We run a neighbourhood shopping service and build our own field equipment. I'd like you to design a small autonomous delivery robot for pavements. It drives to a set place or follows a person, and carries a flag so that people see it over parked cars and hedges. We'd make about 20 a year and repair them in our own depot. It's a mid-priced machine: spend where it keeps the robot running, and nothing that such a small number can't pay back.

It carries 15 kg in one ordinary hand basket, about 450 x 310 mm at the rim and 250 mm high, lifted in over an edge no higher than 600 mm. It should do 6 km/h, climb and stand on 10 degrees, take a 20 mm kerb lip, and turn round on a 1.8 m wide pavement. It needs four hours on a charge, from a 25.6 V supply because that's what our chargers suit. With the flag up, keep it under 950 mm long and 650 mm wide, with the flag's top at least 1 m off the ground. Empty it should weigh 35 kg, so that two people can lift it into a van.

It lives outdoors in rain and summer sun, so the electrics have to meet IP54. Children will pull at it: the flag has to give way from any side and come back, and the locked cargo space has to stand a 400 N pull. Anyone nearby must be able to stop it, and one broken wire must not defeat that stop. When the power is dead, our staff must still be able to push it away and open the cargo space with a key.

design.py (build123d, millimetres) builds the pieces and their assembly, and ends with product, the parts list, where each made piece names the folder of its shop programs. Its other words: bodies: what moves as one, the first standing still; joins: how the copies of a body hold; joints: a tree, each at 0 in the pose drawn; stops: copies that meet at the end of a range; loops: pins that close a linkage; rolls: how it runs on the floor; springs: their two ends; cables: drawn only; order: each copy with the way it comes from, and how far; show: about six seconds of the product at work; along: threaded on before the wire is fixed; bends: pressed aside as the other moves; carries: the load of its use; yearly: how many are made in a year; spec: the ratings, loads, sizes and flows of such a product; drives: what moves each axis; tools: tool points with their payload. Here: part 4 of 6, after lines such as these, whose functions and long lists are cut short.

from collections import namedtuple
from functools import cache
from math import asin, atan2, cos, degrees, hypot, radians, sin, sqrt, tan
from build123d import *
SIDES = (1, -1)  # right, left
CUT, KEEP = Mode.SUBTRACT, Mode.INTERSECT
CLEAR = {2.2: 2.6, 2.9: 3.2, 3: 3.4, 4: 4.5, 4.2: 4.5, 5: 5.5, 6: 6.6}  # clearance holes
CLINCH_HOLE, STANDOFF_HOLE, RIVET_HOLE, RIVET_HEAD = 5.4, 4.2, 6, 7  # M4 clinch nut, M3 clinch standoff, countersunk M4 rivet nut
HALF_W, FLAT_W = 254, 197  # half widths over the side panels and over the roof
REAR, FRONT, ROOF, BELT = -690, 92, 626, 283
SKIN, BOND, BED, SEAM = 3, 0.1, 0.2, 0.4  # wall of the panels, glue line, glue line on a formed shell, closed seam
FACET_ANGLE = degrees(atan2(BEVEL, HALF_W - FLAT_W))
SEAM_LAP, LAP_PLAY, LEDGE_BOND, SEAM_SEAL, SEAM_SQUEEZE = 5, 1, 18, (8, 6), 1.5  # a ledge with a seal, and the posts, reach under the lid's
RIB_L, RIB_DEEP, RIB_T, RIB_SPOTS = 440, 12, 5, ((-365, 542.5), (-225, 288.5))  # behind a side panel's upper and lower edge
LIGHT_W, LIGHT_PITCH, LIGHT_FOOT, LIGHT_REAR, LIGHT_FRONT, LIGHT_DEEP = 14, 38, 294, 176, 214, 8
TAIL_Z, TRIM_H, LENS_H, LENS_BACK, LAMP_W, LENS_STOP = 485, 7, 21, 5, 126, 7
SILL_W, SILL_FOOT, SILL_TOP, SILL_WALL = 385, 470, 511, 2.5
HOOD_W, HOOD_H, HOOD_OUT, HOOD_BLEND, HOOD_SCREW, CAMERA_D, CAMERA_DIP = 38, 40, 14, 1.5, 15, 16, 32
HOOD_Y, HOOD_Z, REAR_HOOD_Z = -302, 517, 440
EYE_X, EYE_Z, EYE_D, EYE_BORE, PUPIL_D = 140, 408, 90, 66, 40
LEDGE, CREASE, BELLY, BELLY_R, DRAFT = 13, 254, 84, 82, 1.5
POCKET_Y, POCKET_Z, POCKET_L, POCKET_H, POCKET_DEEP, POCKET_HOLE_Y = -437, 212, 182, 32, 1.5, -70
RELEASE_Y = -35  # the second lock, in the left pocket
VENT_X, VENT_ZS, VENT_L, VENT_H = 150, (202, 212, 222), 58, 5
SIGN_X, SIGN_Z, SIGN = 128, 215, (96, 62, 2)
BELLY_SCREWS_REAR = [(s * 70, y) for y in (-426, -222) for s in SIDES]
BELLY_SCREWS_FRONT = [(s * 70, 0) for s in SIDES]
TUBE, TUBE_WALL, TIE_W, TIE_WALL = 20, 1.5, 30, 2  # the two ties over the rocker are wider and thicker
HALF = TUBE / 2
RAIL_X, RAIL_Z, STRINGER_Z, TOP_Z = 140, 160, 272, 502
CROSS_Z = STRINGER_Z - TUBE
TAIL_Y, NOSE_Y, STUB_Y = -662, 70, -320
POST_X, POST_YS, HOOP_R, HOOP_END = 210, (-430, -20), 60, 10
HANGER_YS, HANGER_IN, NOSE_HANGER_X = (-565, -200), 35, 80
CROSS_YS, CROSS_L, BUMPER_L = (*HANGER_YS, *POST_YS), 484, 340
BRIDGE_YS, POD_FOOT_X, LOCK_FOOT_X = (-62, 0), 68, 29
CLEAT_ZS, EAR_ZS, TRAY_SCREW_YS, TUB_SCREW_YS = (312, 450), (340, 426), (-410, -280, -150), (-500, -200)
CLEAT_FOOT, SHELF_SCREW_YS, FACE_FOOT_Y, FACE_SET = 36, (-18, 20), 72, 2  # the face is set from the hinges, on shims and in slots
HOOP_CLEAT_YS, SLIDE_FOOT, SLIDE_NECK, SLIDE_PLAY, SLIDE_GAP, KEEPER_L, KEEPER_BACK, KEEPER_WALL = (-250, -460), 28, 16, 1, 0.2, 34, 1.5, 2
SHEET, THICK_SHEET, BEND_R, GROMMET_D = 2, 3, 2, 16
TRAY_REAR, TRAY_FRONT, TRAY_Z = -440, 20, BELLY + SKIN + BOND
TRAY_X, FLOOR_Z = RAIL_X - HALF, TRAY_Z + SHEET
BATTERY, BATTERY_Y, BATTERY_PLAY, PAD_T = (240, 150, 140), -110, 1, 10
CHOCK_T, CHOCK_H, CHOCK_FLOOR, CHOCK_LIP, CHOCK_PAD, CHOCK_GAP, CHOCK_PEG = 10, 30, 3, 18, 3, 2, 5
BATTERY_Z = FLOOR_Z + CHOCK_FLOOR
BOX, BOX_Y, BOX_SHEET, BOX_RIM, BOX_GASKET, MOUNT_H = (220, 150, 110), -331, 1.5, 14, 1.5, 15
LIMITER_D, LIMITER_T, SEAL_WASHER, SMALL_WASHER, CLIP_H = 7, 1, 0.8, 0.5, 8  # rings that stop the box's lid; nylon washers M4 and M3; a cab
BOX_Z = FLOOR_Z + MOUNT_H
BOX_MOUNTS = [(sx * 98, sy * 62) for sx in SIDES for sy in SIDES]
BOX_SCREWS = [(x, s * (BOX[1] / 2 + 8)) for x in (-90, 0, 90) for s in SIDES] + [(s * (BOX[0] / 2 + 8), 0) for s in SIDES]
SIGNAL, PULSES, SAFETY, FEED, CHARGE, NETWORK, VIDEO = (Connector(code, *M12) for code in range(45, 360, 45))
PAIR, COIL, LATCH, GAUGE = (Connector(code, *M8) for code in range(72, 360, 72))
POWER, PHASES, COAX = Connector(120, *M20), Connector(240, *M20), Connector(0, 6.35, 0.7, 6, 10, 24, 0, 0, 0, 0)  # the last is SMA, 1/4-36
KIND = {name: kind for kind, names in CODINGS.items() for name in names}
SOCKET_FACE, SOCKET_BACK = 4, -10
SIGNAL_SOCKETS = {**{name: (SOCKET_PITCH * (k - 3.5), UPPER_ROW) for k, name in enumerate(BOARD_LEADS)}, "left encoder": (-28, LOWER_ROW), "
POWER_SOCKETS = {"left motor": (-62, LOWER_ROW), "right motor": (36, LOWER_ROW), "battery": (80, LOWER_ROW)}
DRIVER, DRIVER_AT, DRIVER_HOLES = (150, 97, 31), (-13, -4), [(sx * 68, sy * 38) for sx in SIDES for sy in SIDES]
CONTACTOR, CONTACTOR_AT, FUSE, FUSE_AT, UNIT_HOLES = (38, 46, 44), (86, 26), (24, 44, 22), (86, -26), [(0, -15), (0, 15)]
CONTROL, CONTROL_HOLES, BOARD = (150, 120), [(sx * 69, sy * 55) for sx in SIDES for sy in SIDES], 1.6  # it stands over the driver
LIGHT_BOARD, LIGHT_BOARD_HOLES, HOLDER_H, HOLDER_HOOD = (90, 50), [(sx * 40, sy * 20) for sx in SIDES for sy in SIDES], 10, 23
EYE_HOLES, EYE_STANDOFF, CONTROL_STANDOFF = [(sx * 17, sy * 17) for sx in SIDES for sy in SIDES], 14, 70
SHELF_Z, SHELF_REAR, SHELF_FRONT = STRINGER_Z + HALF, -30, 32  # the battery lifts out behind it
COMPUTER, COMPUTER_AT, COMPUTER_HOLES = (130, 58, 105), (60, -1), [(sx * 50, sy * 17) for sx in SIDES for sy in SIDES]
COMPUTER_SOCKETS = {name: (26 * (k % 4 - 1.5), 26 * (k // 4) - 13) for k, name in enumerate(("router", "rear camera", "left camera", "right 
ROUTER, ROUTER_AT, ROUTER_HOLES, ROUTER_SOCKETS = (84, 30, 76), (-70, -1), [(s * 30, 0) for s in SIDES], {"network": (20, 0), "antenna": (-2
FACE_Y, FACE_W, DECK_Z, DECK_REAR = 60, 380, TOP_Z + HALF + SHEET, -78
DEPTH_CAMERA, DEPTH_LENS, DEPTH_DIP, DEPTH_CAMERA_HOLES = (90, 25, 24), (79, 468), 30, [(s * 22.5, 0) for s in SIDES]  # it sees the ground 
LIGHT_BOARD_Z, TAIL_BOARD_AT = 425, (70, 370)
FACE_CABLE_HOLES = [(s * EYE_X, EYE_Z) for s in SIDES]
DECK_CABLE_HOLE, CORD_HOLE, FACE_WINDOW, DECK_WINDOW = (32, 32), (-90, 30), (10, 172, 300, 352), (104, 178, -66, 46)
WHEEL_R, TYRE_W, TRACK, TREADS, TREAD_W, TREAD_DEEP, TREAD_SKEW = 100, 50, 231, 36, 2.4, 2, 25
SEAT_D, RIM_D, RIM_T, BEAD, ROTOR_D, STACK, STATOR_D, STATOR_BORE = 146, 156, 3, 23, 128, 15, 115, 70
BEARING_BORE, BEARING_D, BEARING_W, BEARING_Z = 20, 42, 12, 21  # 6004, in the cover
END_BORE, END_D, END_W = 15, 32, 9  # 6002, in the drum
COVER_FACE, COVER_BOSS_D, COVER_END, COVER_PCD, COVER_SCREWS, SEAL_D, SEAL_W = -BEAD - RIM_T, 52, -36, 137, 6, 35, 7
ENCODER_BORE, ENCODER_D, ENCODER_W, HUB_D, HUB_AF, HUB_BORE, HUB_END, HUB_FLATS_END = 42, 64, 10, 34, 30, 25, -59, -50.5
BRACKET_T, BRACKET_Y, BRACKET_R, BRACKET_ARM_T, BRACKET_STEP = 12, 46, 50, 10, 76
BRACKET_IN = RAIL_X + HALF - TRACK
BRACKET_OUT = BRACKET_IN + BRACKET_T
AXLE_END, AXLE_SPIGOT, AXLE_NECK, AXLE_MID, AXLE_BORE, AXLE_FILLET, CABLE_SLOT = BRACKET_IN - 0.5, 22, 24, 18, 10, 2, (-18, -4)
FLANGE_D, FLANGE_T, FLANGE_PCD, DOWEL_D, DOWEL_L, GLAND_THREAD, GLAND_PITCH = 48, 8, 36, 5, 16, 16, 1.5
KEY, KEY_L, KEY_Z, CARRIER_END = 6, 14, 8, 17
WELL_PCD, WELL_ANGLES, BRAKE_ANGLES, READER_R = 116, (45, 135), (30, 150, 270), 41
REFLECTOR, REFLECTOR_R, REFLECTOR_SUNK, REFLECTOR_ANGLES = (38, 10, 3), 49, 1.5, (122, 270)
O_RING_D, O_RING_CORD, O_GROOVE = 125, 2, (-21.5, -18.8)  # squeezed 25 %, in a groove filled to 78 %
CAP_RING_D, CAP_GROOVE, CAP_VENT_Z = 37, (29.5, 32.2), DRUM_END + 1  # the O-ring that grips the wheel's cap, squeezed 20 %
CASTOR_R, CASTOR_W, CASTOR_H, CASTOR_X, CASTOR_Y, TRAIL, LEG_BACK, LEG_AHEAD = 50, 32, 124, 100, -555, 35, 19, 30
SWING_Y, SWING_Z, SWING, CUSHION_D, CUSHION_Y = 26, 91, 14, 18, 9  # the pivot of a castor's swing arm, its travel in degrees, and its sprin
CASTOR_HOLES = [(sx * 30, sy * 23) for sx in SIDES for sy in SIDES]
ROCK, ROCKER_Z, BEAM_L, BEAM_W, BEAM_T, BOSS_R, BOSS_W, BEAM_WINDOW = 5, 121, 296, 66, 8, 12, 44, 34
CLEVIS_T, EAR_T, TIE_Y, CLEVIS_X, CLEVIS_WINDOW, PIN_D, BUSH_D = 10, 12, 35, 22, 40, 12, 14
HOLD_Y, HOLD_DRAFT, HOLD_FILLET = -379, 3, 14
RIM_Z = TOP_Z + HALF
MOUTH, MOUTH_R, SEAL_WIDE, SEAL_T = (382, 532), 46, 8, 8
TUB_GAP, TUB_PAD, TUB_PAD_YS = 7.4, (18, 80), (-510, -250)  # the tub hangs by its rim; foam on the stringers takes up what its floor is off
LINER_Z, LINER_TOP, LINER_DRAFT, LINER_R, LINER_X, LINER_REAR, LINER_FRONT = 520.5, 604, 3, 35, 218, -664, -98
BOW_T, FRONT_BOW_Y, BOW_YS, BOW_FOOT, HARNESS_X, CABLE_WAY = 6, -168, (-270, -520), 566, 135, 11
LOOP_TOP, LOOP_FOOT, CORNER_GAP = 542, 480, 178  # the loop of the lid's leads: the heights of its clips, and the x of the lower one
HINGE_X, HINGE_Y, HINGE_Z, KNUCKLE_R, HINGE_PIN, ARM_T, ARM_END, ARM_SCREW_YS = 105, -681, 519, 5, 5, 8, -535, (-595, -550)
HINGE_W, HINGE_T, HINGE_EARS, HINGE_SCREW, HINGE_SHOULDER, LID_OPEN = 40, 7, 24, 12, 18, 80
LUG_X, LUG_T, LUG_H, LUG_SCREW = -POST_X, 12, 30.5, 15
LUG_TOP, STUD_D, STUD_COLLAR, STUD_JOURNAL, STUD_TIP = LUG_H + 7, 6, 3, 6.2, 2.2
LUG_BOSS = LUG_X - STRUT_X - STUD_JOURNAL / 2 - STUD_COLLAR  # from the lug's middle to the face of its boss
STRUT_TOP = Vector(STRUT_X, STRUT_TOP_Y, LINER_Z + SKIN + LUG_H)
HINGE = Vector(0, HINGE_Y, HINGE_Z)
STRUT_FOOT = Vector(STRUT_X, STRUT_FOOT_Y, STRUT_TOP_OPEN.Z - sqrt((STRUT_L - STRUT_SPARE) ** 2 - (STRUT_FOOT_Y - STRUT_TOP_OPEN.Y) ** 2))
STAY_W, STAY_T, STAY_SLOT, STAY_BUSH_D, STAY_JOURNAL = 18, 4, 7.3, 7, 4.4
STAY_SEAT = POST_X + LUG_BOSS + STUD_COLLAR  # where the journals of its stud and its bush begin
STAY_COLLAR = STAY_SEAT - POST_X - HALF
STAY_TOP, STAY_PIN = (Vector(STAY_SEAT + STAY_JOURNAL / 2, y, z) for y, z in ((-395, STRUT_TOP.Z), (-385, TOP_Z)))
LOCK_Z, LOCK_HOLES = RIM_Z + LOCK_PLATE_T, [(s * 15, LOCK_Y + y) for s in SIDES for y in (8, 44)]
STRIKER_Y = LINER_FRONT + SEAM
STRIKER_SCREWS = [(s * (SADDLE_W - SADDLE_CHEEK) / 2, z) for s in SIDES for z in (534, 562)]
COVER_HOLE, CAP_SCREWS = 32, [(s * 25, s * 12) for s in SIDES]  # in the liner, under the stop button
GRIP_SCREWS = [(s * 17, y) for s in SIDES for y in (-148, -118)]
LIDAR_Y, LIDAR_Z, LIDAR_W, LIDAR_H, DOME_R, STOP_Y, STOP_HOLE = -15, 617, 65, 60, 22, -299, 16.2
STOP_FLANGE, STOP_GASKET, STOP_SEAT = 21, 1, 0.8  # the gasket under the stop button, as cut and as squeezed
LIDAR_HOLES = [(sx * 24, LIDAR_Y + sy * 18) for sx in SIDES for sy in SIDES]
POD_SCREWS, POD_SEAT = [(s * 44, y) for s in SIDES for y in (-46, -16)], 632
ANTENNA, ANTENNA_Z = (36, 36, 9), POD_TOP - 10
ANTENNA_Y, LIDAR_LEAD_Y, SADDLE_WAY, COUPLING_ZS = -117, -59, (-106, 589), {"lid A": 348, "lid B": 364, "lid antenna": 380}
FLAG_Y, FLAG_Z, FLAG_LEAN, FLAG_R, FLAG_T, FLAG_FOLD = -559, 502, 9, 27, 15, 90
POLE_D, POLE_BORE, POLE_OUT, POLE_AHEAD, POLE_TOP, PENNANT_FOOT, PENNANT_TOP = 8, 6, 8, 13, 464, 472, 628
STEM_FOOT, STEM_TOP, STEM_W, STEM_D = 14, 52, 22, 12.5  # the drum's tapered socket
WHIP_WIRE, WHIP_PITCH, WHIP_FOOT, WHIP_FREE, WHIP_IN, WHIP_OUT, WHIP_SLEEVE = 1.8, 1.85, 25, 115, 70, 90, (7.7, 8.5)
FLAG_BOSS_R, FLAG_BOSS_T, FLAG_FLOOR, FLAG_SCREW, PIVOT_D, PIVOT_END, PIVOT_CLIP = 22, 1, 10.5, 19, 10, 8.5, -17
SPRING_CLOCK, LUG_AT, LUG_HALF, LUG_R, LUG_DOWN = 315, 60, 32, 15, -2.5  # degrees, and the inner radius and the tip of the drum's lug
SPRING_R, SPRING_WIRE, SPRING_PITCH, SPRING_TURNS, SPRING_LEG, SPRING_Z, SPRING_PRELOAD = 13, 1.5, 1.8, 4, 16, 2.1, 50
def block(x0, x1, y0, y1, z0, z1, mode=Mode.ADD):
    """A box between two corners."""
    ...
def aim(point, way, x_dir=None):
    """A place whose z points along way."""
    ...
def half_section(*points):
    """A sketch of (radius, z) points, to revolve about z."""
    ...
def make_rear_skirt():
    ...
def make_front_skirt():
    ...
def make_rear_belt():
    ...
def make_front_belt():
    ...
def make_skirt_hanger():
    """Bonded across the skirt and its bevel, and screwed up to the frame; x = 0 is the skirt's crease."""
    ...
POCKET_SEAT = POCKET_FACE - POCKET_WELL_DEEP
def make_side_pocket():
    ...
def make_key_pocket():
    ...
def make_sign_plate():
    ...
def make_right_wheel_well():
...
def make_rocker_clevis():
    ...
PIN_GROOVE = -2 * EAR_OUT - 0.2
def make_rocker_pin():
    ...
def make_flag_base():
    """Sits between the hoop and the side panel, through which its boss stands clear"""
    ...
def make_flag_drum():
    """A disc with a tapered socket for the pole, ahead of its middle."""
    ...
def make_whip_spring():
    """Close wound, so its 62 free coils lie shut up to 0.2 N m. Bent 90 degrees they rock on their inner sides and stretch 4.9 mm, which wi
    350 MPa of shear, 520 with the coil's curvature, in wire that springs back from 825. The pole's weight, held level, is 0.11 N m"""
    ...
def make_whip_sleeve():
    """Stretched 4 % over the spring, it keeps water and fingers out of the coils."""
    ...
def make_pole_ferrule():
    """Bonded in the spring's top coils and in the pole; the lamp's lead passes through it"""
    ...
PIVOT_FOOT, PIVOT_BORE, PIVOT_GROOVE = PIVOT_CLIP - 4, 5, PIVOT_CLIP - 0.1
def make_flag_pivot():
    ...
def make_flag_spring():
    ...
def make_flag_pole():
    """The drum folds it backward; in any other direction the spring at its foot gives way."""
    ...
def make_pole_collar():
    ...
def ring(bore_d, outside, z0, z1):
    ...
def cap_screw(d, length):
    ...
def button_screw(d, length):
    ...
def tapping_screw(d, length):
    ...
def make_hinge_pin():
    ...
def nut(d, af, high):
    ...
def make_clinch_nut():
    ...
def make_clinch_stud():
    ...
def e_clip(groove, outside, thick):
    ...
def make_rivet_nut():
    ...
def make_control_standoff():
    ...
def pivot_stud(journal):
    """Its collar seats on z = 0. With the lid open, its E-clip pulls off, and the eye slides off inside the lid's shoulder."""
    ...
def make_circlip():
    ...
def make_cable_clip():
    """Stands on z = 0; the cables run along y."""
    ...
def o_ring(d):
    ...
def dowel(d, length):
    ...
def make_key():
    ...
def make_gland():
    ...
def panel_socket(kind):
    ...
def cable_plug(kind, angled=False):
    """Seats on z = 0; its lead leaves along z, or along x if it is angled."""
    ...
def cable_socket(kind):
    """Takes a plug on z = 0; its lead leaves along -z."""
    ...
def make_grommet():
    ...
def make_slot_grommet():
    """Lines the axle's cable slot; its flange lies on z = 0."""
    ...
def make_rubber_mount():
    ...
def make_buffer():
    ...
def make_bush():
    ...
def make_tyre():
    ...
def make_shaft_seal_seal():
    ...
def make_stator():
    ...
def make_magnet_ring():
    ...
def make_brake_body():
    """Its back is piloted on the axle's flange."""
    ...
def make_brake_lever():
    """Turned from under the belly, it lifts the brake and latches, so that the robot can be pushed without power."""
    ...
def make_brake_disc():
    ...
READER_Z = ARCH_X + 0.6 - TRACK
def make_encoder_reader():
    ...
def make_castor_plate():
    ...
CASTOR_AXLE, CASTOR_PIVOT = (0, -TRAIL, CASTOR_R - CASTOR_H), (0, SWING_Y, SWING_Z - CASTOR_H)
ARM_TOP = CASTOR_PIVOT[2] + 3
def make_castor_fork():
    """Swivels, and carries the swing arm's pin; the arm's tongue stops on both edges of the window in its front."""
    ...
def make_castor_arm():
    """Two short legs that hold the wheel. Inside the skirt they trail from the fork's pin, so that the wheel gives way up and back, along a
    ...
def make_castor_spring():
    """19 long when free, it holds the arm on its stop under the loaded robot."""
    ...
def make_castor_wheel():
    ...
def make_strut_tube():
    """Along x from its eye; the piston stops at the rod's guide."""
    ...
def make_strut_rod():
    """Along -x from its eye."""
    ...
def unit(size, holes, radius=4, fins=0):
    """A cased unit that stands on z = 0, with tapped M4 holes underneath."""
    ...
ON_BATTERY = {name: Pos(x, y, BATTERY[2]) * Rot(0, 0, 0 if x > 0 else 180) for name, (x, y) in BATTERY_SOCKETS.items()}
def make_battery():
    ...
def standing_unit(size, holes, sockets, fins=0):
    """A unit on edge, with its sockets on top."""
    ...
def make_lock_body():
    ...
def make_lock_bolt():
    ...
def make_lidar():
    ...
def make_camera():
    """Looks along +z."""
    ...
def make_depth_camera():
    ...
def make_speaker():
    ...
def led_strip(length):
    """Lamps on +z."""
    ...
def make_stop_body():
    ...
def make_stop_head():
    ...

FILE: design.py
SOCKET_DEEP, KEY_LOCK_DEEP, CORD_OUT = 22, 30, (20, 0, -24)


def make_charging_socket():
    """Sits under its flat cap in a 16 mm hole, with its face on z = 0."""
    with BuildPart() as socket:
        revolve(half_section((0, -SOCKET_DEEP), (7, -SOCKET_DEEP), (7, -10), (8, -10), (8, 0), (10, 0), (10, 3.5), (9, 4.5), (0, 4.5)))
    return socket.part


def key_lock(cam):
    """Goes through a 16 mm hole from behind."""
    with BuildPart() as lock:
        revolve(half_section((0, -KEY_LOCK_DEEP), (12, -KEY_LOCK_DEEP), (12, -2.5), (8, -2.5), (8, 4.5), (0, 4.5)))
        block(-1, 1, -4, 4, 0, 4.5, CUT)
        if cam:
            block(0, CORD_OUT[0], -6, 6, -KEY_LOCK_DEEP, CORD_OUT[2] + 6)
    return lock.part


def make_key_switch():
    """Off and on; the key comes out in both, so the robot works without it."""
    return key_lock(cam=False)


def make_release_lock():
    """The same key turns it against a spring, and its cam pulls the lid's release cord; it turns only with the key in"""
    return key_lock(cam=True)


# ---------------------------------------------------------------- places

PX, NX, PY, NY, PZ, NZ = (1, 0, 0), (-1, 0, 0), (0, 1, 0), (0, -1, 0), (0, 0, 1), (0, 0, -1)
HERE, FLIP = Location(), Rot(180, 0, 0)
HUBS = [aim((s * TRACK, 0, WHEEL_R), (s, 0, 0), (0, s, 0)) for s in SIDES]
TURNED = [hub * Rot(0, 0, angle) for hub, angle in zip(HUBS, REFLECTOR_ANGLES)]
BRAKES = [hub * Pos(0, 0, BRACKET_OUT) * Rot(0, 0, angle) for hub, angle in zip(HUBS, (0, 120))]  # both levers point rearward
ROCKER = Pos(0, CASTOR_Y, ROCKER_Z)
CASTORS = [Pos(s * CASTOR_X, CASTOR_Y, CASTOR_H) for s in SIDES]
IN_BOX = Pos(0, BOX_Y, BOX_Z)
BOX_LID_Z = BOX[2] + LIMITER_T
CONTROL_POSTS, CONTROL_Z = shifted(CONTROL_HOLES, *DRIVER_AT), BOX_SHEET + CONTROL_STANDOFF
CONTROL_PLACE = IN_BOX * Pos(*DRIVER_AT, CONTROL_Z)
BOX_SOCKETS = {name: IN_BOX * aim((x, -BOX[1] / 2, z), NY, PX) for name, (x, z) in (SIGNAL_SOCKETS | POWER_SOCKETS).items()}
BOX_PLUGS = {name: socket * Pos(0, 0, SOCKET_FACE) for name, socket in BOX_SOCKETS.items()}
BATTERY_PLACE = Pos(0, BATTERY_Y, BATTERY_Z)
BATTERY_PLUGS = {name: BATTERY_PLACE * place for name, place in ON_BATTERY.items()}
COMPUTER_PLACE, ROUTER_PLACE = (Pos(*spot, SHELF_Z + THICK_SHEET) for spot in (COMPUTER_AT, ROUTER_AT))
COMPUTER_PLUGS = {name: COMPUTER_PLACE * Pos(x, y, COMPUTER[2]) for name, (x, y) in COMPUTER_SOCKETS.items()}
ROUTER_PLUGS = {name: ROUTER_PLACE * Pos(x, y, ROUTER[2]) for name, (x, y) in ROUTER_SOCKETS.items()}
EYE_BOARD_Y = FACE_Y - SHEET + EYE_STANDOFF
HOLDERS = [aim((0, FACE_Y - SHEET - BOND, LIGHT_BOARD_Z), NY, PX), aim((TAIL_BOARD_AT[0], REAR + SKIN + BOND, TAIL_BOARD_AT[1]), PY, NX)]
HOODS = [aim((s * HALF_W, HOOD_Y, HOOD_Z), (s, 0, 0), (0, s, 0)) for s in SIDES] + [aim((0, REAR, REAR_HOOD_Z), NY, PX)]
HANGERS = ([Pos(s * (HALF_W + LEDGE), y, 0) * Rot(0, 0, 90 - 90 * s) for y in HANGER_YS for s in SIDES]
           + [Pos(s * NOSE_HANGER_X, FRONT + LEDGE, 0) * Rot(0, 0, 90) for s in SIDES])
LEAN = tan(radians(DRAFT))
POCKETS = [aim((s * (HALF_W + LEDGE - SKIN - (CREASE - POCKET_Z) * LEAN), POCKET_Y, POCKET_Z), (s, 0, -LEAN), PY) for s in SIDES]
FITTINGS = [pocket * Pos(y, 0, POCKET_SEAT) for pocket, y in ((POCKETS[0], POCKET_HOLE_Y), (POCKETS[1], POCKET_HOLE_Y), (POCKETS[1], RELEASE_Y))]  # charging socket, key switch, release lock
LENS_Z = TAIL_Z + TRIM_H + LENS_H / 2
TAIL_LAMP = aim((0, REAR + LENS_BACK + SKIN + BOND + SILL_WALL + 1, LENS_Z), NY, PZ)
FLAG_SEAT = aim((HALF_W, FLAG_Y, FLAG_Z), PX, PY)
FLAG = FLAG_SEAT * Rot(0, 0, FLAG_LEAN)
POLE = FLAG * aim((POLE_AHEAD, 0, POLE_OUT), PY, PX)
LUGS = [aim((x, y, LINER_Z + SKIN), (x, 0, 0), (0, x, 0)) for x, y in LID_LUGS] + [aim((LUG_X, POST_YS[0] - HALF, STRUT_FOOT.Z), NX, NZ)]
STUDS = [lug * Pos(0, LUG_H, LUG_BOSS) for lug in LUGS]
STUD_JOURNALS = (STUD_JOURNAL, STAY_JOURNAL, STUD_JOURNAL)
STRUT_WAY = (STRUT_FOOT - STRUT_TOP).normalized()
SLEEVES = ([aim((s * RAIL_X, y, z), PX) for s in SIDES for y in (-BRACKET_Y, BRACKET_Y) for z in (RAIL_Z, STRINGER_Z)] + [Pos(x, CASTOR_Y + y, RAIL_Z) for x, y in CLEVIS_HOLES]
           + [aim((x, TAIL_Y, TOP_Z), PY) for x in HINGE_SCREW_XS])
STAY_PLACE = aim(STAY_TOP, PX, STAY_PIN - STAY_TOP)
STAY_FOOT = aim((STAY_SEAT, STAY_PIN.Y, STAY_PIN.Z), PX)
BOX_CORNERS = [Pos(sx * BOX[0] / 2, sy * BOX[1] / 2) * Rot(0, 0, 90 * k) for k, (sx, sy) in enumerate(((1, 1), (-1, 1), (-1, -1), (1, -1)))]
UNIT_SCREWS = shifted(DRIVER_HOLES, *DRIVER_AT) + shifted(UNIT_HOLES, *CONTACTOR_AT) + shifted(UNIT_HOLES, *FUSE_AT)
CHARGE_FUSE, CHARGE_FUSE_Y = (16, 40, 16), -270
TUB_LANE, SIDE_LANE, SIDE_CLIP_Z, RAIL_CLIP_Y, HOOP_CLIP_Y = -122.5, RAIL_X + HALF + CLIP_H, 200, -120, -150
SUNK_HEAD = HALF - TUBE_WALL  # from a tube's axis to a screw's head inside it
SPEAKER = aim((VENT_X, FRONT + LEDGE - SKIN - (CREASE - VENT_ZS[1]) * LEAN, VENT_ZS[1]), (0, -1, LEAN), PX)
STOP = Pos(0, STOP_Y, ROOF + STOP_SEAT)
PANEL_CLEATS = [*[(y, TOP_Z) for y in HOOP_CLEAT_YS], (POST_YS[1], CLEAT_ZS[1]), *[(y, CLEAT_ZS[0]) for y in POST_YS]]  # the first is the panel's one fixed point
CLEAT_SPOTS = [(s, y, z) for s in SIDES for y, z in PANEL_CLEATS]
KEEPERS = [aim((s * (HALF_W - SKIN - BOND), y, z), (-s, 0, 0), PY) for s, y, z in CLEAT_SPOTS]
BY_POST = POST_X + HALF + CLIP_H
COUPLINGS = {name: aim((BY_POST, POST_YS[0] - 5, z), NY, PX) for name, z in COUPLING_ZS.items()}  # where the lid's three leads unplug, behind the right panel
SWINGS = [castor * Pos(CASTOR_PIVOT) for castor in CASTORS]
CUSHIONS = [castor * Pos(0, CUSHION_Y, ARM_TOP) for castor in CASTORS]
NECK = POLE * Pos(0, 0, STEM_TOP + WHIP_FREE / 2)  # the middle of the whip spring's free coils


def coded(kind, *units):
    """Those of the units' sockets that have one coding."""
    return [place for places in units for name, place in places.items() if KIND[name] == kind]


def channels(facet, length, depth, slots=SIDES):
    """Places in a corner's light channels, on the right and then on the left."""
    points = [facet.from_local_coords((k * LIGHT_PITCH / 2, LIGHT_FOOT + length / 2, -depth)) for k in slots]
    n = facet.z_dir
    return [aim((s * p.X, p.Y, p.Z), (s * n.X, n.Y, 0), (-n.Y, s * n.X, 0)) for s in SIDES for p in points]


def flat(points, z, way=PZ):
    """Places on a level face."""
    return [aim((x, y, z), way) for x, y in points]


TRAY_NUTS = [aim((s * TRAY_X, y, RAIL_Z), (-s, 0, 0)) for s in SIDES for y in TRAY_SCREW_YS]
BAR_NUT = Pos(0, BAR_Y, CROSS_Z + HALF)
SHELF_NUTS = flat(SHELF_SCREWS + [(s * RAIL_X, FACE_FOOT_Y) for s in SIDES], SHELF_Z)
POD_NUTS, TUB_NUTS, STAY_NUT = flat(POD_FEET, RIM_Z), flat(TUB_SCREWS, RIM_Z), STAY_FOOT * Pos(0, 0, -STAY_COLLAR)
LOCK_NUTS, LOCK_SEATS = flat(LOCK_FEET, RIM_Z), flat(LOCK_FEET, LOCK_Z)
FRAME_CLIPS = (flat([(TUB_LANE, y) for y in sorted(CROSS_YS)[:3]] + [(SIDE_LANE, POST_YS[0])], CROSS_Z + HALF) + flat([(s * (RAIL_X - 3), RAIL_CLIP_Y) for s in SIDES], RAIL_Z + HALF)
               + [aim((s * x, y, z), (s, 0, 0), PZ) for x, y, z in ((POST_X + HALF, HOOP_CLIP_Y, TOP_Z), (RAIL_X + HALF, STUB_Y, SIDE_CLIP_Z)) for s in SIDES] + [aim((0, HANGER_YS[0], CROSS_Z - HALF), NZ, PX)]
               + [aim((POST_X + HALF, POST_YS[0], z), PX, PZ) for z in COUPLING_ZS.values()])
LEAD_CLIPS = [Pos(HARNESS_X, HOLD_Y - MOUTH[1] / 2 - SKIN, LINER_Z) * Rot(-LINER_DRAFT, 0, 0) * aim((0, 0, LOOP_TOP - LINER_Z), NY, PZ),
              aim((CORNER_GAP, REAR + LENS_BACK + SKIN + BOND + SILL_WALL, LOOP_FOOT), PY, PX)]  # behind the liner and on the tail sill
BRACKET_SEATS = [aim((s * (TRAY_X - SHEET * (y < 0 and z == RAIL_Z)), y, z), (-s, 0, 0)) for s in SIDES for y in (-BRACKET_Y, BRACKET_Y) for z in (RAIL_Z, STRINGER_Z)]

CLEVIS_SEATS, HINGE_SEATS = flat(shifted(CLEVIS_HOLES, 0, CASTOR_Y), RAIL_Z + HALF), [aim((x, TAIL_Y + HALF, TOP_Z), PY) for x in HINGE_SCREW_XS]
FLANGE_SEATS = [hub * p for hub in HUBS for p in flat(FLANGE_HOLES, BRACKET_IN, NZ)]
BELLY_SEATS, TUB_SEATS, POD_SEATS = flat(BELLY_SCREWS_REAR + BELLY_SCREWS_FRONT, BELLY, NZ), flat(TUB_SCREWS, RIM_Z + SKIN), flat(POD_SCREWS, POD_SEAT)
ARM_SEATS, LINER_SEATS = flat(ARM_SCREWS, LINER_TOP - SKIN, NZ), flat(LINER_HOLES, LINER_Z, NZ)
WIDE_M4, WIDE_M5, WIDE_M6, PLAIN_M6 = (4.3, 12, 1), (5.3, 15, 1.2), (6.4, 18, 1.6), (6.4, 12, 1.6)  # washers: bore, outside, thickness


def washer(size):
    return ring(*size[:2], 0, size[2])


def over(size):
    return Pos(0, 0, size[2])


# Screws in metal get medium threadlocker: frame bolts are drawn to 6 N m, the axles' flange screws to 9 N m.
# Screws that bear on ABS or ASA, which threadlocker cracks, have a nylon patch and a wide washer, and are drawn to 0.8 N m.
if __name__ == "__main__":
    assembly = Compound(children=[
        *[Pos(s * RAIL_X, 0, RAIL_Z) * Rot(0, 90 - 90 * s, 0) * make_base_rail() for s in SIDES],  # Base rail
        *[Pos(0, y, RAIL_Z) * make_bumper_beam() for y in (TAIL_Y, NOSE_Y)],  # Bumper beam
        *[Pos(0, CASTOR_Y + s * TIE_Y, RAIL_Z) * make_rocker_tie() for s in SIDES],  # Rocker tie
        *[Pos(s * RAIL_X, y, 0) * make_stub_post() for y in (STUB_Y, NOSE_Y) for s in SIDES],  # Stub post
        *[Pos(s * RAIL_X, TAIL_Y, 0) * make_tail_post() for s in SIDES],  # Tail post
        Pos(0, NOSE_Y, CROSS_Z) * make_nose_tie(),  # Nose tie-1
        *[Pos(s * RAIL_X, 0, STRINGER_Z) * make_stringer() for s in SIDES],  # Stringer
        *[Pos(0, y, CROSS_Z) * make_cross_member() for y in CROSS_YS],  # Cross member
        *[Pos(s * POST_X, POST_YS[0], 0) * Rot(0, 0, 90 + 90 * s) * make_mid_post() for s in SIDES],  # Mid post
        Pos(POST_X, POST_YS[1], 0) * make_right_nose_post(),  # Right nose post-1
        Pos(-POST_X, POST_YS[1], 0) * make_left_nose_post(),  # Left nose post-1
        Pos(0, 0, TOP_Z) * make_hoop(),  # Hoop-1
        *[Pos(0, y, TOP_Z) * make_bridge() for y in BRIDGE_YS],  # Bridge
        *[p * make_sleeve() for p in SLEEVES],  # Sleeve
        *[p * make_rivet_nut() for p in TRAY_NUTS + [STAY_NUT, BAR_NUT] + SHELF_NUTS + POD_NUTS + TUB_NUTS + LOCK_NUTS],  # Rivet nut
        *[p * make_cable_clip() for p in FRAME_CLIPS],  # Frame clip
        aim((RAIL_X + HALF, CHARGE_FUSE_Y, STRINGER_Z), PX, PZ) * unit(CHARGE_FUSE, []),  # Charging fuse-1

        HERE * make_floor_tray(),  # Floor tray-1
        *[p * make_clinch_nut() for p in flat(BELLY_SCREWS_REAR + BELLY_SCREWS_FRONT, FLOOR_Z)],  # Tray nut
        *[p * make_clinch_stud() for p in flat(shifted(BOX_MOUNTS, 0, BOX_Y), TRAY_Z)],  # Tray stud
        *[Pos(*spot, DECK_Z - SHEET) * make_grommet() for spot in (DECK_CABLE_HOLE, CORD_HOLE)],  # Grommet
        *[aim((x, FACE_Y - SHEET, z), PY) * make_grommet() for x, z in FACE_CABLE_HOLES],  # Face grommet
        Pos(0, LIDAR_LEAD_Y, LIDAR_Z - SHEET) * make_grommet(),  # Pod grommet-1
        *[p * Pos(0, 0, SHEET) * button_screw(4, 12) for p in TRAY_NUTS],  # Tray screw
        *[chock * make_battery_chock() for chock in CHOCKS],  # Battery chock
        *[chock * aim((0, 0, (CHOCK_FLOOR + CHOCK_H) / 2), NY, PX) * make_chock_pad() for chock in CHOCKS],  # Chock pad
        BATTERY_PLACE * make_battery(),  # Battery-1
        BATTERY_PLUGS["power"] * cable_plug(POWER, True),  # Battery plug-1
        BATTERY_PLUGS["charge"] * cable_plug(CHARGE, True),  # Angled plug-1
        BATTERY_PLUGS["key"] * cable_plug(PAIR, True),  # Key plug-1
        BATTERY_PLUGS["gauge"] * cable_plug(GAUGE, True),  # Angled gauge plug-1
        Pos(0, BAR_PAD_Y, BAR_LOW) * make_battery_pad(),  # Battery pad-1
        HERE * make_battery_bar(),  # Battery bar-1
        BAR_NUT * Pos(0, 0, THICK_SHEET) * button_screw(4, 12),  # Bar screw-1

        *[IN_BOX * p * make_rubber_mount() for p in flat(BOX_MOUNTS, -MOUNT_H)],  # Rubber mount
        IN_BOX * make_electronics_box(),  # Electronics box-1
        *[IN_BOX * p * make_box_corner() for p in BOX_CORNERS],  # Box corner
        *[IN_BOX * p * ring(4.3, 9, 0, SEAL_WASHER) for p in flat(UNIT_SCREWS, 0, NZ) + flat(BOX_MOUNTS, BOX_SHEET)],  # Sealing washer
        *[IN_BOX * p * button_screw(4, 6) for p in flat(BOX_MOUNTS, BOX_SHEET + SEAL_WASHER)],  # Mount screw
        *[IN_BOX * p * make_clinch_nut() for p in flat(BOX_SCREWS, BOX[2] - BOX_SHEET, NZ)],  # Box nut
        *[p * panel_socket(SIGNAL) for p in coded(SIGNAL, BOX_SOCKETS)],  # Signal socket
        *[p * panel_socket(PULSES) for p in coded(PULSES, BOX_SOCKETS)],  # Encoder socket
        *[p * panel_socket(SAFETY) for p in coded(SAFETY, BOX_SOCKETS)],  # Stop socket
        *[p * panel_socket(FEED) for p in coded(FEED, BOX_SOCKETS)],  # Computer socket
        *[p * panel_socket(COIL) for p in coded(COIL, BOX_SOCKETS)],  # Brake socket
        *[p * panel_socket(LATCH) for p in coded(LATCH, BOX_SOCKETS)],  # Lock socket
        *[p * panel_socket(GAUGE) for p in coded(GAUGE, BOX_SOCKETS)],  # Gauge socket
        *[p * Pos(0, 0, -BOX_SHEET) * FLIP * nut(SIGNAL.panel, SIGNAL.flats, 3) for kind in (SIGNAL, PULSES, SAFETY, FEED) for p in coded(kind, BOX_SOCKETS)],  # Signal socket nut
        *[p * Pos(0, 0, -BOX_SHEET) * FLIP * nut(COIL.panel, COIL.flats, 3) for kind in (COIL, LATCH, GAUGE) for p in coded(kind, BOX_SOCKETS)],  # Small socket nut
        *[p * panel_socket(PHASES) for p in coded(PHASES, BOX_SOCKETS)],  # Motor socket
        BOX_SOCKETS["battery"] * panel_socket(POWER),  # Supply socket-1
        *[BOX_SOCKETS[name] * Pos(0, 0, -BOX_SHEET) * FLIP * nut(POWER.panel, POWER.flats, 4) for name in POWER_SOCKETS],  # Power socket nut
        *[p * cable_plug(SIGNAL) for p in coded(SIGNAL, BOX_PLUGS)],  # Signal plug
        *[p * cable_plug(PULSES) for p in coded(PULSES, BOX_PLUGS)],  # Encoder plug
        *[p * cable_plug(SAFETY) for p in coded(SAFETY, BOX_PLUGS)],  # Stop plug
        *[p * cable_plug(FEED) for p in coded(FEED, BOX_PLUGS, COMPUTER_PLUGS)],  # Computer plug
        *[p * cable_plug(COIL) for p in coded(COIL, BOX_PLUGS)],  # Brake plug
        *[p * cable_plug(LATCH) for p in coded(LATCH, BOX_PLUGS)],  # Lock plug
        *[p * cable_plug(GAUGE) for p in coded(GAUGE, BOX_PLUGS)],  # Gauge plug
        *[p * cable_plug(NETWORK) for p in coded(NETWORK, COMPUTER_PLUGS, ROUTER_PLUGS)],  # Network plug
        *[p * cable_plug(VIDEO) for p in coded(VIDEO, COMPUTER_PLUGS)],  # Camera plug
        *[p * cable_plug(PAIR) for p in coded(PAIR, COMPUTER_PLUGS)],  # Speaker plug
        *[p * cable_plug(PAIR) for p in coded(PAIR, COUPLINGS)],  # Lid plug
        *[p * cable_plug(COAX) for p in coded(COAX, ROUTER_PLUGS, COUPLINGS)],  # Antenna plug
        *[p * cable_socket(PAIR) for p in coded(PAIR, COUPLINGS)],  # Lid coupling
        COUPLINGS["lid antenna"] * cable_socket(COAX),  # Antenna coupling-1
        *[p * cable_plug(PHASES) for p in coded(PHASES, BOX_PLUGS)],  # Motor plug
        BOX_PLUGS["battery"] * cable_plug(POWER),  # Supply plug-1
        IN_BOX * Pos(*DRIVER_AT, BOX_SHEET) * unit(DRIVER, DRIVER_HOLES, fins=15),  # Motor driver-1
        IN_BOX * Pos(*CONTACTOR_AT, BOX_SHEET) * unit(CONTACTOR, UNIT_HOLES, 8),  # Contactor-1
        IN_BOX * Pos(*FUSE_AT, BOX_SHEET) * unit(FUSE, UNIT_HOLES),  # Main fuse-1
        *[IN_BOX * p * button_screw(4, 8) for p in flat(UNIT_SCREWS, -SEAL_WASHER, NZ)],  # Unit screw
        IN_BOX * Pos(0, 0, BOX[2]) * make_box_gasket(),  # Box gasket-1
        *[IN_BOX * p * ring(4.3, LIMITER_D, 0, LIMITER_T) for p in flat(BOX_SCREWS, BOX[2])],  # Limiter
        IN_BOX * Pos(0, 0, BOX_LID_Z) * make_box_lid(),  # Box lid-1
        *[IN_BOX * p * make_control_standoff() for p in flat(CONTROL_POSTS, BOX_SHEET)],  # Control standoff
        *[IN_BOX * p * ring(3.2, 7, 0, SMALL_WASHER) for p in flat(CONTROL_POSTS, 0, NZ)],  # Standoff washer
        *[IN_BOX * p * button_screw(3, 8) for p in flat(CONTROL_POSTS, -SMALL_WASHER, NZ)],  # Standoff screw
        CONTROL_PLACE * make_control_board(),  # Control board-1
        *[IN_BOX * p * button_screw(3, 6) for p in flat(CONTROL_POSTS, CONTROL_Z + BOARD)],  # Control screw
        *[IN_BOX * p * button_screw(4, 8) for p in flat(BOX_SCREWS, BOX_LID_Z + BOX_SHEET)],  # Box screw

        *[hub * make_axle() for hub in HUBS],  # Axle
        *[hub * Pos(*DOWEL_AT, FLANGE_FACE - DOWEL_L) * dowel(DOWEL_D, DOWEL_L) for hub in HUBS],  # Axle dowel
        *[hub * Pos(0, 0, AXLE_END) * FLIP * make_gland() for hub in HUBS],  # Gland
        *[hub * Pos(0, 0, CIRCLIP_GROOVE[0] + 0.05) * make_circlip() for hub in HUBS],  # Axle circlip
        *[hub * aim((0, BEARING_BORE / 2, sum(CABLE_SLOT) / 2), PY, PZ) * make_slot_grommet() for hub in HUBS],  # Slot grommet
        *[hub * aim((0, KEY_DEEP - AXLE_MID / 2, KEY_Z), NY, PZ) * make_key() for hub in HUBS],  # Key
        *[hub * make_stator_carrier() for hub in HUBS],  # Stator carrier
        *[hub * make_stator() for hub in HUBS],  # Stator
        *[hub * make_magnet_ring() for hub in HUBS],  # Magnet ring
        *[hub * make_hub_drum() for hub in HUBS],  # Hub drum
        *[hub * Pos(0, 0, -BEARING_END) * ring(BEARING_BORE, 27, 0, BEARING_W) for hub in HUBS],  # Bearing inner ring
        *[hub * Pos(0, 0, -BEARING_END) * ring(27.6, BEARING_D, 0, BEARING_W) for hub in HUBS],  # Bearing outer ring
        *[hub * Pos(0, 0, BEARING_Z) * ring(END_BORE, 20.4, 0, END_W) for hub in HUBS],  # End bearing inner ring
        *[hub * Pos(0, 0, BEARING_Z) * ring(21, END_D, 0, END_W) for hub in HUBS],  # End bearing outer ring
        *[hub * make_tyre() for hub in HUBS],  # Tyre
        *[hub * make_rim_ring() for hub in HUBS],  # Rim ring
        *[hub * p * button_screw(4, 10) for hub in HUBS for p in flat(COVER_HOLES, BEAD + RIM_T)],  # Rim screw
        *[hub * Pos(0, 0, sum(O_GROOVE) / 2) * o_ring(O_RING_D) for hub in HUBS],  # Cover O-ring
        *[hub * Pos(0, 0, sum(CAP_GROOVE) / 2) * o_ring(CAP_RING_D) for hub in HUBS],  # Cap O-ring
        *[hub * make_hub_cover() for hub in HUBS],  # Hub cover
        *[hub * Pos(0, 0, SEAL_Z) * make_shaft_seal_seal() for hub in HUBS],  # Shaft seal
        *[hub * p * button_screw(4, 10) for hub in HUBS for p in flat(COVER_HOLES, COVER_FACE, NZ)],  # Cover screw
        *[hub * Pos(0, 0, ENCODER_Z) * ring(ENCODER_BORE + 0.05, ENCODER_D, 0, ENCODER_W) for hub in HUBS],  # Encoder ring
        *[hub * make_encoder_reader() for hub in HUBS],  # Encoder reader
        *[hub * p * button_screw(3, 8) for hub in HUBS for p in flat([(s * 10, READER_R) for s in SIDES], READER_Z + SKIN)],  # Reader screw
        *[hub * make_motor_bracket() for hub in HUBS],  # Motor bracket
        *[p * make_brake_body() for p in BRAKES],  # Brake
        *[p * make_brake_lever() for p in BRAKES],  # Brake lever
        *[hub * Pos(0, 0, BRACKET_OUT) * make_brake_disc() for hub in HUBS],  # Brake disc
        *[hub * p * cap_screw(4, 20) for hub in HUBS for p in flat(BRAKE_HOLES, BRACKET_IN, NZ)],  # Brake screw
        HERE * make_right_wheel_well(),  # Right wheel well-1
        HERE * make_left_wheel_well(),  # Left wheel well-1
        *[hub * p * tapping_screw(4.2, 25) for hub in HUBS for p in flat(WELL_HOLES, BRACKET_IN, NZ)],  # Well screw
        *[p * washer(PLAIN_M6) for p in FLANGE_SEATS],  # Flange washer
        *[p * over(PLAIN_M6) * cap_screw(6, 20) for p in FLANGE_SEATS],  # Flange screw
        *[p * washer(WIDE_M6) for p in BRACKET_SEATS],  # Bracket washer
        *[p * over(WIDE_M6) * button_screw(6, 35) for p in BRACKET_SEATS],  # Bracket bolt
        *[hub * make_wheel_cap() for hub in TURNED],  # Wheel cap
        *[hub * REFLECTOR_PLACE * make_reflector() for hub in TURNED],  # Reflector

        ROCKER * make_rocker_clevis(),  # Rocker clevis-1
        ROCKER * make_rocker_beam(),  # Rocker beam-1
        *[ROCKER * aim((0, s * BOSS_W / 2, 0), (0, s, 0)) * make_bush() for s in SIDES],  # Rocker bush
        ROCKER * aim((0, EAR_OUT, 0), PY, PX) * make_rocker_pin(),  # Rocker pin-1
        ROCKER * aim((0, EAR_OUT + PIN_GROOVE - 1.22, 0), PY, NX) * e_clip(10, 20, 1.2),  # Rocker clip-1
        *[p * washer(WIDE_M6) for p in CLEVIS_SEATS],  # Clevis washer
        *[p * over(WIDE_M6) * cap_screw(6, 30) for p in CLEVIS_SEATS],  # Clevis bolt
        *[Pos(s * RAIL_X, CASTOR_Y, RAIL_Z - HALF) * make_buffer() for s in SIDES],  # Rocker buffer
        *[castor * make_castor_plate() for castor in CASTORS],  # Castor plate
        *[castor * make_castor_fork() for castor in CASTORS],  # Castor fork
        *[castor * make_castor_arm() for castor in CASTORS],  # Castor arm
        *[p * make_castor_spring() for p in CUSHIONS],  # Castor spring
        *[castor * aim(CASTOR_AXLE, PX) * make_castor_wheel() for castor in CASTORS],  # Castor wheel
        *[castor * p * button_screw(6, 10) for castor in CASTORS for p in flat(CASTOR_HOLES, -3, NZ)],  # Castor bolt

        HERE * make_rear_skirt(),  # Rear skirt-1
        HERE * make_front_skirt(),  # Front skirt-1
        HERE * make_rear_belt(),  # Rear belt-1
        HERE * make_front_belt(),  # Front belt-1
        *[p * make_skirt_hanger() for p in HANGERS],  # Skirt hanger
        *[p * Pos(-HANGER_IN, 0, CROSS_Z - SUNK_HEAD) * tapping_screw(4.2, 19) for p in HANGERS],  # Hanger screw
        *[p * washer(WIDE_M4) for p in BELLY_SEATS],  # Belly washer
        *[p * over(WIDE_M4) * button_screw(4, 10) for p in BELLY_SEATS],  # Belly screw
        POCKETS[0] * make_side_pocket(),  # Side pocket-1
        POCKETS[1] * make_key_pocket(),  # Key pocket-1
        FITTINGS[0] * make_charging_socket(),  # Charging socket-1
        FITTINGS[0] * Pos(0, 0, -6.5) * nut(16, 19, 4),  # Fitting nut-1
        FITTINGS[1] * make_key_switch(),  # Key switch-1
        FITTINGS[2] * make_release_lock(),  # Release lock-1
        *[p * ring(16, 20, 0, 4) for p in FITTINGS[1:]],  # Key bezel
        aim((SIGN_X, REAR - LEDGE - BOND + (CREASE - SIGN_Z) * LEAN, SIGN_Z), (0, -1, -LEAN), PX) * make_sign_plate(),  # Sign plate-1

        Pos(0, 0, SHELF_Z) * make_computer_shelf(),  # Computer shelf-1
        COMPUTER_PLACE * standing_unit(COMPUTER, COMPUTER_HOLES, COMPUTER_SOCKETS, fins=17),  # Computer-1
        ROUTER_PLACE * standing_unit(ROUTER, ROUTER_HOLES, ROUTER_SOCKETS),  # Router-1
        *[p * button_screw(4, 8) for p in flat(SHELF_UNIT_SCREWS, SHELF_Z, NZ)],  # Computer screw
        *[p * Pos(0, 0, sheet) * button_screw(4, 12) for p, sheet in zip(SHELF_NUTS, 4 * [THICK_SHEET] + 2 * [SHEET])],  # Shelf screw
        HERE * make_face_plate(),  # Face plate-1
        *[aim((x, FACE_Y - SHEET, z), PY) * ring(3, STANDOFF_HOLE, 0, EYE_STANDOFF) for x, z in EYE_POSTS],  # Eye standoff
        *[aim((s * EYE_X, EYE_BOARD_Y, EYE_Z), PY, NX) * make_eye_board() for s in SIDES],  # Eye board
        *[aim((x, EYE_BOARD_Y + BOARD, z), PY) * button_screw(3, 6) for x, z in EYE_POSTS],  # Eye screw
        HERE * make_camera_mount(),  # Camera mount-1
        HERE * make_camera_boot(),  # Camera boot-1
        DEPTH_PLACE * make_depth_camera(),  # Depth camera-1
        *[DEPTH_PLACE * p * button_screw(3, 6) for p in flat(DEPTH_CAMERA_HOLES, -SKIN, NZ)],  # Camera screw

        SPEAKER * make_speaker(),  # Speaker-1
        *[p * make_board_holder() for p in HOLDERS],  # Board holder
        *[p * Pos(0, 0, HOLDER_H) * make_light_board() for p in HOLDERS],  # Light board
        *[p * q * tapping_screw(2.9, 9.5) for p in HOLDERS for q in flat(LIGHT_BOARD_HOLES, HOLDER_H + BOARD)],  # Light board screw
        HERE * make_lock_body(),  # Lock-1
        HERE * make_lock_bolt(),  # Lock bolt-1
        HERE * make_lock_plate(),  # Lock plate-1
        *[p * button_screw(4, 10) for p in flat(LOCK_HOLES, RIM_Z, NZ)],  # Lock screw
        *[p * washer(WIDE_M4) for p in LOCK_SEATS],  # Lock washer
        *[p * over(WIDE_M4) * button_screw(4, 16) for p in LOCK_SEATS],  # Lock plate screw
        HERE * make_pod_bracket(),  # Pod bracket-1
        *[p * make_clinch_nut() for p in flat(POD_SCREWS, LIDAR_Z - SHEET, NZ)],  # Pod nut
        *[p * Pos(0, 0, 2 * SHEET) * button_screw(4, 14) for p in POD_NUTS],  # Pod bracket screw
        HERE * make_lidar(),  # Lidar-1
        *[p * button_screw(3, 6) for p in flat(LIDAR_HOLES, LIDAR_Z - SHEET, NZ)],  # Lidar screw

        HERE * make_right_panel(),  # Right panel-1
        HERE * make_left_panel(),  # Left panel-1
        HERE * make_rear_panel(),  # Rear panel-1
        *[Pos(s * (HALF_W - SKIN - BOND), y, z) * Rot(0, 0, 90 + 90 * s) * make_panel_rib() for s in SIDES for y, z in RIB_SPOTS],  # Panel rib
        *[p * make_cleat_keeper() for p in KEEPERS],  # Cleat keeper
        *[p * Pos(0, 0, KEEPER_BACK + SLIDE_GAP) * make_side_cleat() for p in KEEPERS],  # Side cleat
        *[aim((s * (POST_X + SUNK_HEAD), y, z), (-s, 0, 0)) * tapping_screw(4.2, 19) for s, y, z in CLEAT_SPOTS],  # Side screw
        *[aim((s * RAIL_X, REAR + SKIN + BOND, z), PY, PX) * make_rear_cleat() for s in SIDES for z in CLEAT_ZS],  # Rear cleat
        *[aim((s * RAIL_X, TAIL_Y - SUNK_HEAD, z), PY) * tapping_screw(4.2, 13) for s in SIDES for z in CLEAT_ZS],  # Rear screw
        *[p * make_camera_hood() for p in HOODS],  # Camera hood
        *[p * CAMERA_PLACE * make_camera() for p in HOODS],  # Camera
        *[p * aim((s * HOOD_SCREW, 4, -SKIN), NZ) * tapping_screw(2.2, 9.5) for p in HOODS for s in SIDES],  # Hood screw
        HERE * make_right_rear_post(),  # Right rear post-1
        HERE * make_left_rear_post(),  # Left rear post-1
        HERE * make_right_front_post(),  # Right front post-1
        HERE * make_left_front_post(),  # Left front post-1
        *[aim((s * POST_X, EAR_BACK, z), NY) * ring(CLEAR[4.2], 12, 0, FACE_SET) for s in SIDES for z in EAR_ZS],  # Post shim
        *[aim((s * POST_X, POST_YS[1] + SUNK_HEAD, z), NY) * tapping_screw(4.2, 19) for s in SIDES for z in EAR_ZS],  # Post screw
        *[p * led_strip(LIGHT_REAR - 6) for p in channels(REAR_FACET, LIGHT_REAR, LIGHT_DEEP)],  # Rear light strip
        *[p * led_strip(LIGHT_FRONT - 6) for p in channels(FRONT_FACET, LIGHT_FRONT, LIGHT_DEEP)],  # Front light strip
        *[p * make_rear_diffuser() for p in channels(REAR_FACET, LIGHT_REAR, 0, [1])],  # Marker diffuser
        *[p * make_rear_diffuser() for p in channels(REAR_FACET, LIGHT_REAR, 0, [-1])],  # Indicator diffuser
        *[p * make_front_diffuser() for p in channels(FRONT_FACET, LIGHT_FRONT, 0)],  # Front diffuser
        HERE * make_tail_sill(),  # Tail sill-1
        Pos(HINGE) * make_middle_guard(),  # Middle guard-1
        *[Pos(HINGE) * Pos(s * (SIDE_GUARD_IN + SILL_W / 2) / 2, 0, 0) * make_side_guard() for s in SIDES],  # Side guard
        TAIL_LAMP * led_strip(LAMP_W - 10),  # Tail lamp-1
        Pos(0, REAR, TAIL_Z + BOND) * make_tail_trim(),  # Tail trim-1
        Pos(FLAT_W, REAR, TAIL_Z + BOND) * Rot(0, 0, FACET_ANGLE) * make_right_trim(),  # Right trim-1
        Pos(-FLAT_W, REAR, TAIL_Z + BOND) * Rot(0, 0, -FACET_ANGLE) * make_left_trim(),  # Left trim-1
        *[Pos(0, 0, LENS_Z) * Rot(0, 90 - 90 * s, 0) * make_tail_lens() for s in SIDES],  # Tail lens
        aim((0, REAR + LENS_BACK, LENS_Z), NY, PX) * make_lamp_lens(),  # Lamp lens-1
        HERE * make_chin_panel(),  # Chin panel-1
        HERE * make_window(),  # Window-1
        *[aim((s * EYE_X, FRONT - SKIN, EYE_Z), NY) * make_eye_ring() for s in SIDES],  # Eye ring
        *[aim((s * EYE_X, FRONT - SKIN, EYE_Z), NY) * make_eye_pupil() for s in SIDES],  # Eye pupil
        HERE * make_cowl(),  # Cowl-1
        HERE * make_seam_ledge(),  # Seam ledge-1
        Pos(0, LEDGE_REAR + SEAM_SEAL[0] / 2, LEDGE_Z) * make_seam_seal(),  # Seam seal-1
        HERE * make_pod_base(),  # Pod base-1
        *[p * washer(WIDE_M4) for p in POD_SEATS],  # Pod washer
        *[p * over(WIDE_M4) * button_screw(4, 22) for p in POD_SEATS],  # Pod screw
        HERE * make_pod_cap(),  # Pod cap-1

        HERE * make_tub(),  # Tub-1
        *[Pos(s * RAIL_X, y, STRINGER_Z + HALF) * make_tub_pad() for s in SIDES for y in TUB_PAD_YS],  # Tub pad
        *[p * washer(WIDE_M4) for p in TUB_SEATS],  # Tub washer
        *[p * over(WIDE_M4) * button_screw(4, 14) for p in TUB_SEATS],  # Tub screw
        HERE * make_lid_seal(),  # Lid seal-1
        Pos(HINGE_X, HINGE_Y, HINGE_Z) * make_hinge_bracket(),  # Hinge bracket-1
        Pos(-HINGE_X, HINGE_Y, HINGE_Z) * make_left_hinge_bracket(),  # Left hinge bracket-1
        *[p * washer(WIDE_M5) for p in HINGE_SEATS],  # Hinge washer
        *[p * over(WIDE_M5) * button_screw(5, 30) for p in HINGE_SEATS],  # Hinge screw
        *[aim((s * (HINGE_X + HINGE_EARS / 2), HINGE_Y, HINGE_Z), (s, 0, 0)) * make_hinge_pin() for s in SIDES],  # Hinge pin
        HERE * make_lid_liner(),  # Lid liner-1
        *[p * make_cable_clip() for p in LEAD_CLIPS],  # Lead clip
        *[Pos(s * HINGE_X, 0, 0) * make_hinge_arm() for s in SIDES],  # Hinge arm
        *[p * washer(WIDE_M4) for p in ARM_SEATS],  # Arm washer
        *[p * over(WIDE_M4) * button_screw(4, 12) for p in ARM_SEATS],  # Arm screw
        HERE * make_front_bow(),  # Front bow-1
        *[Pos(0, y - BOW_YS[0], 0) * make_lid_bow() for y in BOW_YS],  # Lid bow
        HERE * make_stay_bow(),  # Stay bow-1
        HERE * make_strut_rib(),  # Strut rib-1
        STAY_PLACE * make_lid_stay(),  # Lid stay-1
        STAY_FOOT * Pos(0, 0, STAY_JOURNAL) * FLIP * make_stay_bush(),  # Stay bush-1
        STAY_FOOT * Pos(0, 0, STAY_JOURNAL) * washer(WIDE_M4),  # Stay washer-1
        STAY_FOOT * Pos(0, 0, STAY_JOURNAL) * over(WIDE_M4) * button_screw(4, 20),  # Lower stay screw-1
        HERE * make_striker(),  # Striker-1
        *[aim((x, STRIKER_Y + SHEET, z), PY) * tapping_screw(4.2, 13) for x, z in STRIKER_SCREWS],  # Striker screw
        HERE * make_lock_saddle(),  # Lock saddle-1
        *[p * washer(WIDE_M4) for p in LINER_SEATS],  # Liner washer
        *[p * over(WIDE_M4) * button_screw(4, 12) for p in LINER_SEATS],  # Liner screw
        *[p * make_strut_lug() for p in LUGS],  # Strut lug
        *[aim((LUG_X, POST_YS[0] - SUNK_HEAD, STRUT_FOOT.Z + s * LUG_SCREW), PY) * cap_screw(4, 10) for s in SIDES],  # Lug screw
        *[p * pivot_stud(STUD_JOURNAL) for p in STUDS[::2]],  # Pivot stud
        STUDS[1] * pivot_stud(STAY_JOURNAL),  # Stay stud-1
        *[p * Pos(0, 0, STUD_COLLAR + journal + 0.03) * e_clip(5, 11, 0.7) for p, journal in zip(STUDS, STUD_JOURNALS)],  # Stud clip
        aim(STRUT_TOP, NX, STRUT_WAY) * make_strut_tube(),  # Gas spring tube-1
        aim(STRUT_FOOT, NX, STRUT_WAY) * make_strut_rod(),  # Gas spring rod-1
        Pos(0, STOP_Y, LINER_TOP - SKIN) * make_stop_cover(),  # Stop cover-1
        *[p * make_cover_boss() for p in flat(shifted(CAP_SCREWS, 0, STOP_Y), LINER_TOP + BOND)],  # Cover boss
        *[p * tapping_screw(2.9, 13) for p in flat(shifted(CAP_SCREWS, 0, STOP_Y), LINER_TOP - SKIN - 2, NZ)],  # Stop cover screw
        HERE * make_roof(),  # Roof-1
        HERE * make_right_shoulder(),  # Right shoulder-1
        HERE * make_left_shoulder(),  # Left shoulder-1
        STOP * make_stop_body(),  # Stop button-1
        STOP * make_stop_head(),  # Stop head-1
        Pos(0, STOP_Y, ROOF) * make_stop_gasket(),  # Stop gasket-1
        Pos(0, STOP_Y, ROOF - SKIN - 4) * nut(16, 19, 4),  # Stop nut-1
        HERE * make_grip(),  # Grip-1
        *[p * tapping_screw(4.2, 19) for p in flat(GRIP_SCREWS, SADDLE_TOP - SKIN, NZ)],  # Grip screw
        Pos(0, ANTENNA_Y, ANTENNA_Z) * unit(ANTENNA, []),  # Satellite antenna-1
        HERE * make_grip_plate(),  # Grip plate-1

        FLAG_SEAT * make_flag_base(),  # Flag base-1
        *[aim((POST_X + SUNK_HEAD, FLAG_Y + s * FLAG_SCREW, FLAG_Z), NX) * tapping_screw(4.2, 19) for s in SIDES],  # Flag screw
        FLAG * Pos(0, 0, SPRING_Z) * Rot(0, 0, SPRING_CLOCK) * make_flag_spring(),  # Flag spring-1
        FLAG * make_flag_drum(),  # Flag drum-1
        FLAG * make_flag_pivot(),  # Flag pivot-1
        FLAG_SEAT * Pos(0, 0, PIVOT_GROOVE - 1.05) * Rot(0, 0, 180) * e_clip(8, 16, 1),  # Flag clip-1
        POLE * make_whip_spring(),  # Whip spring-1
        POLE * make_whip_sleeve(),  # Whip sleeve-1
        POLE * make_pole_ferrule(),  # Pole ferrule-1
        POLE * make_flag_pole(),  # Flag pole-1
        POLE * make_pole_collar(),  # Pole collar-1
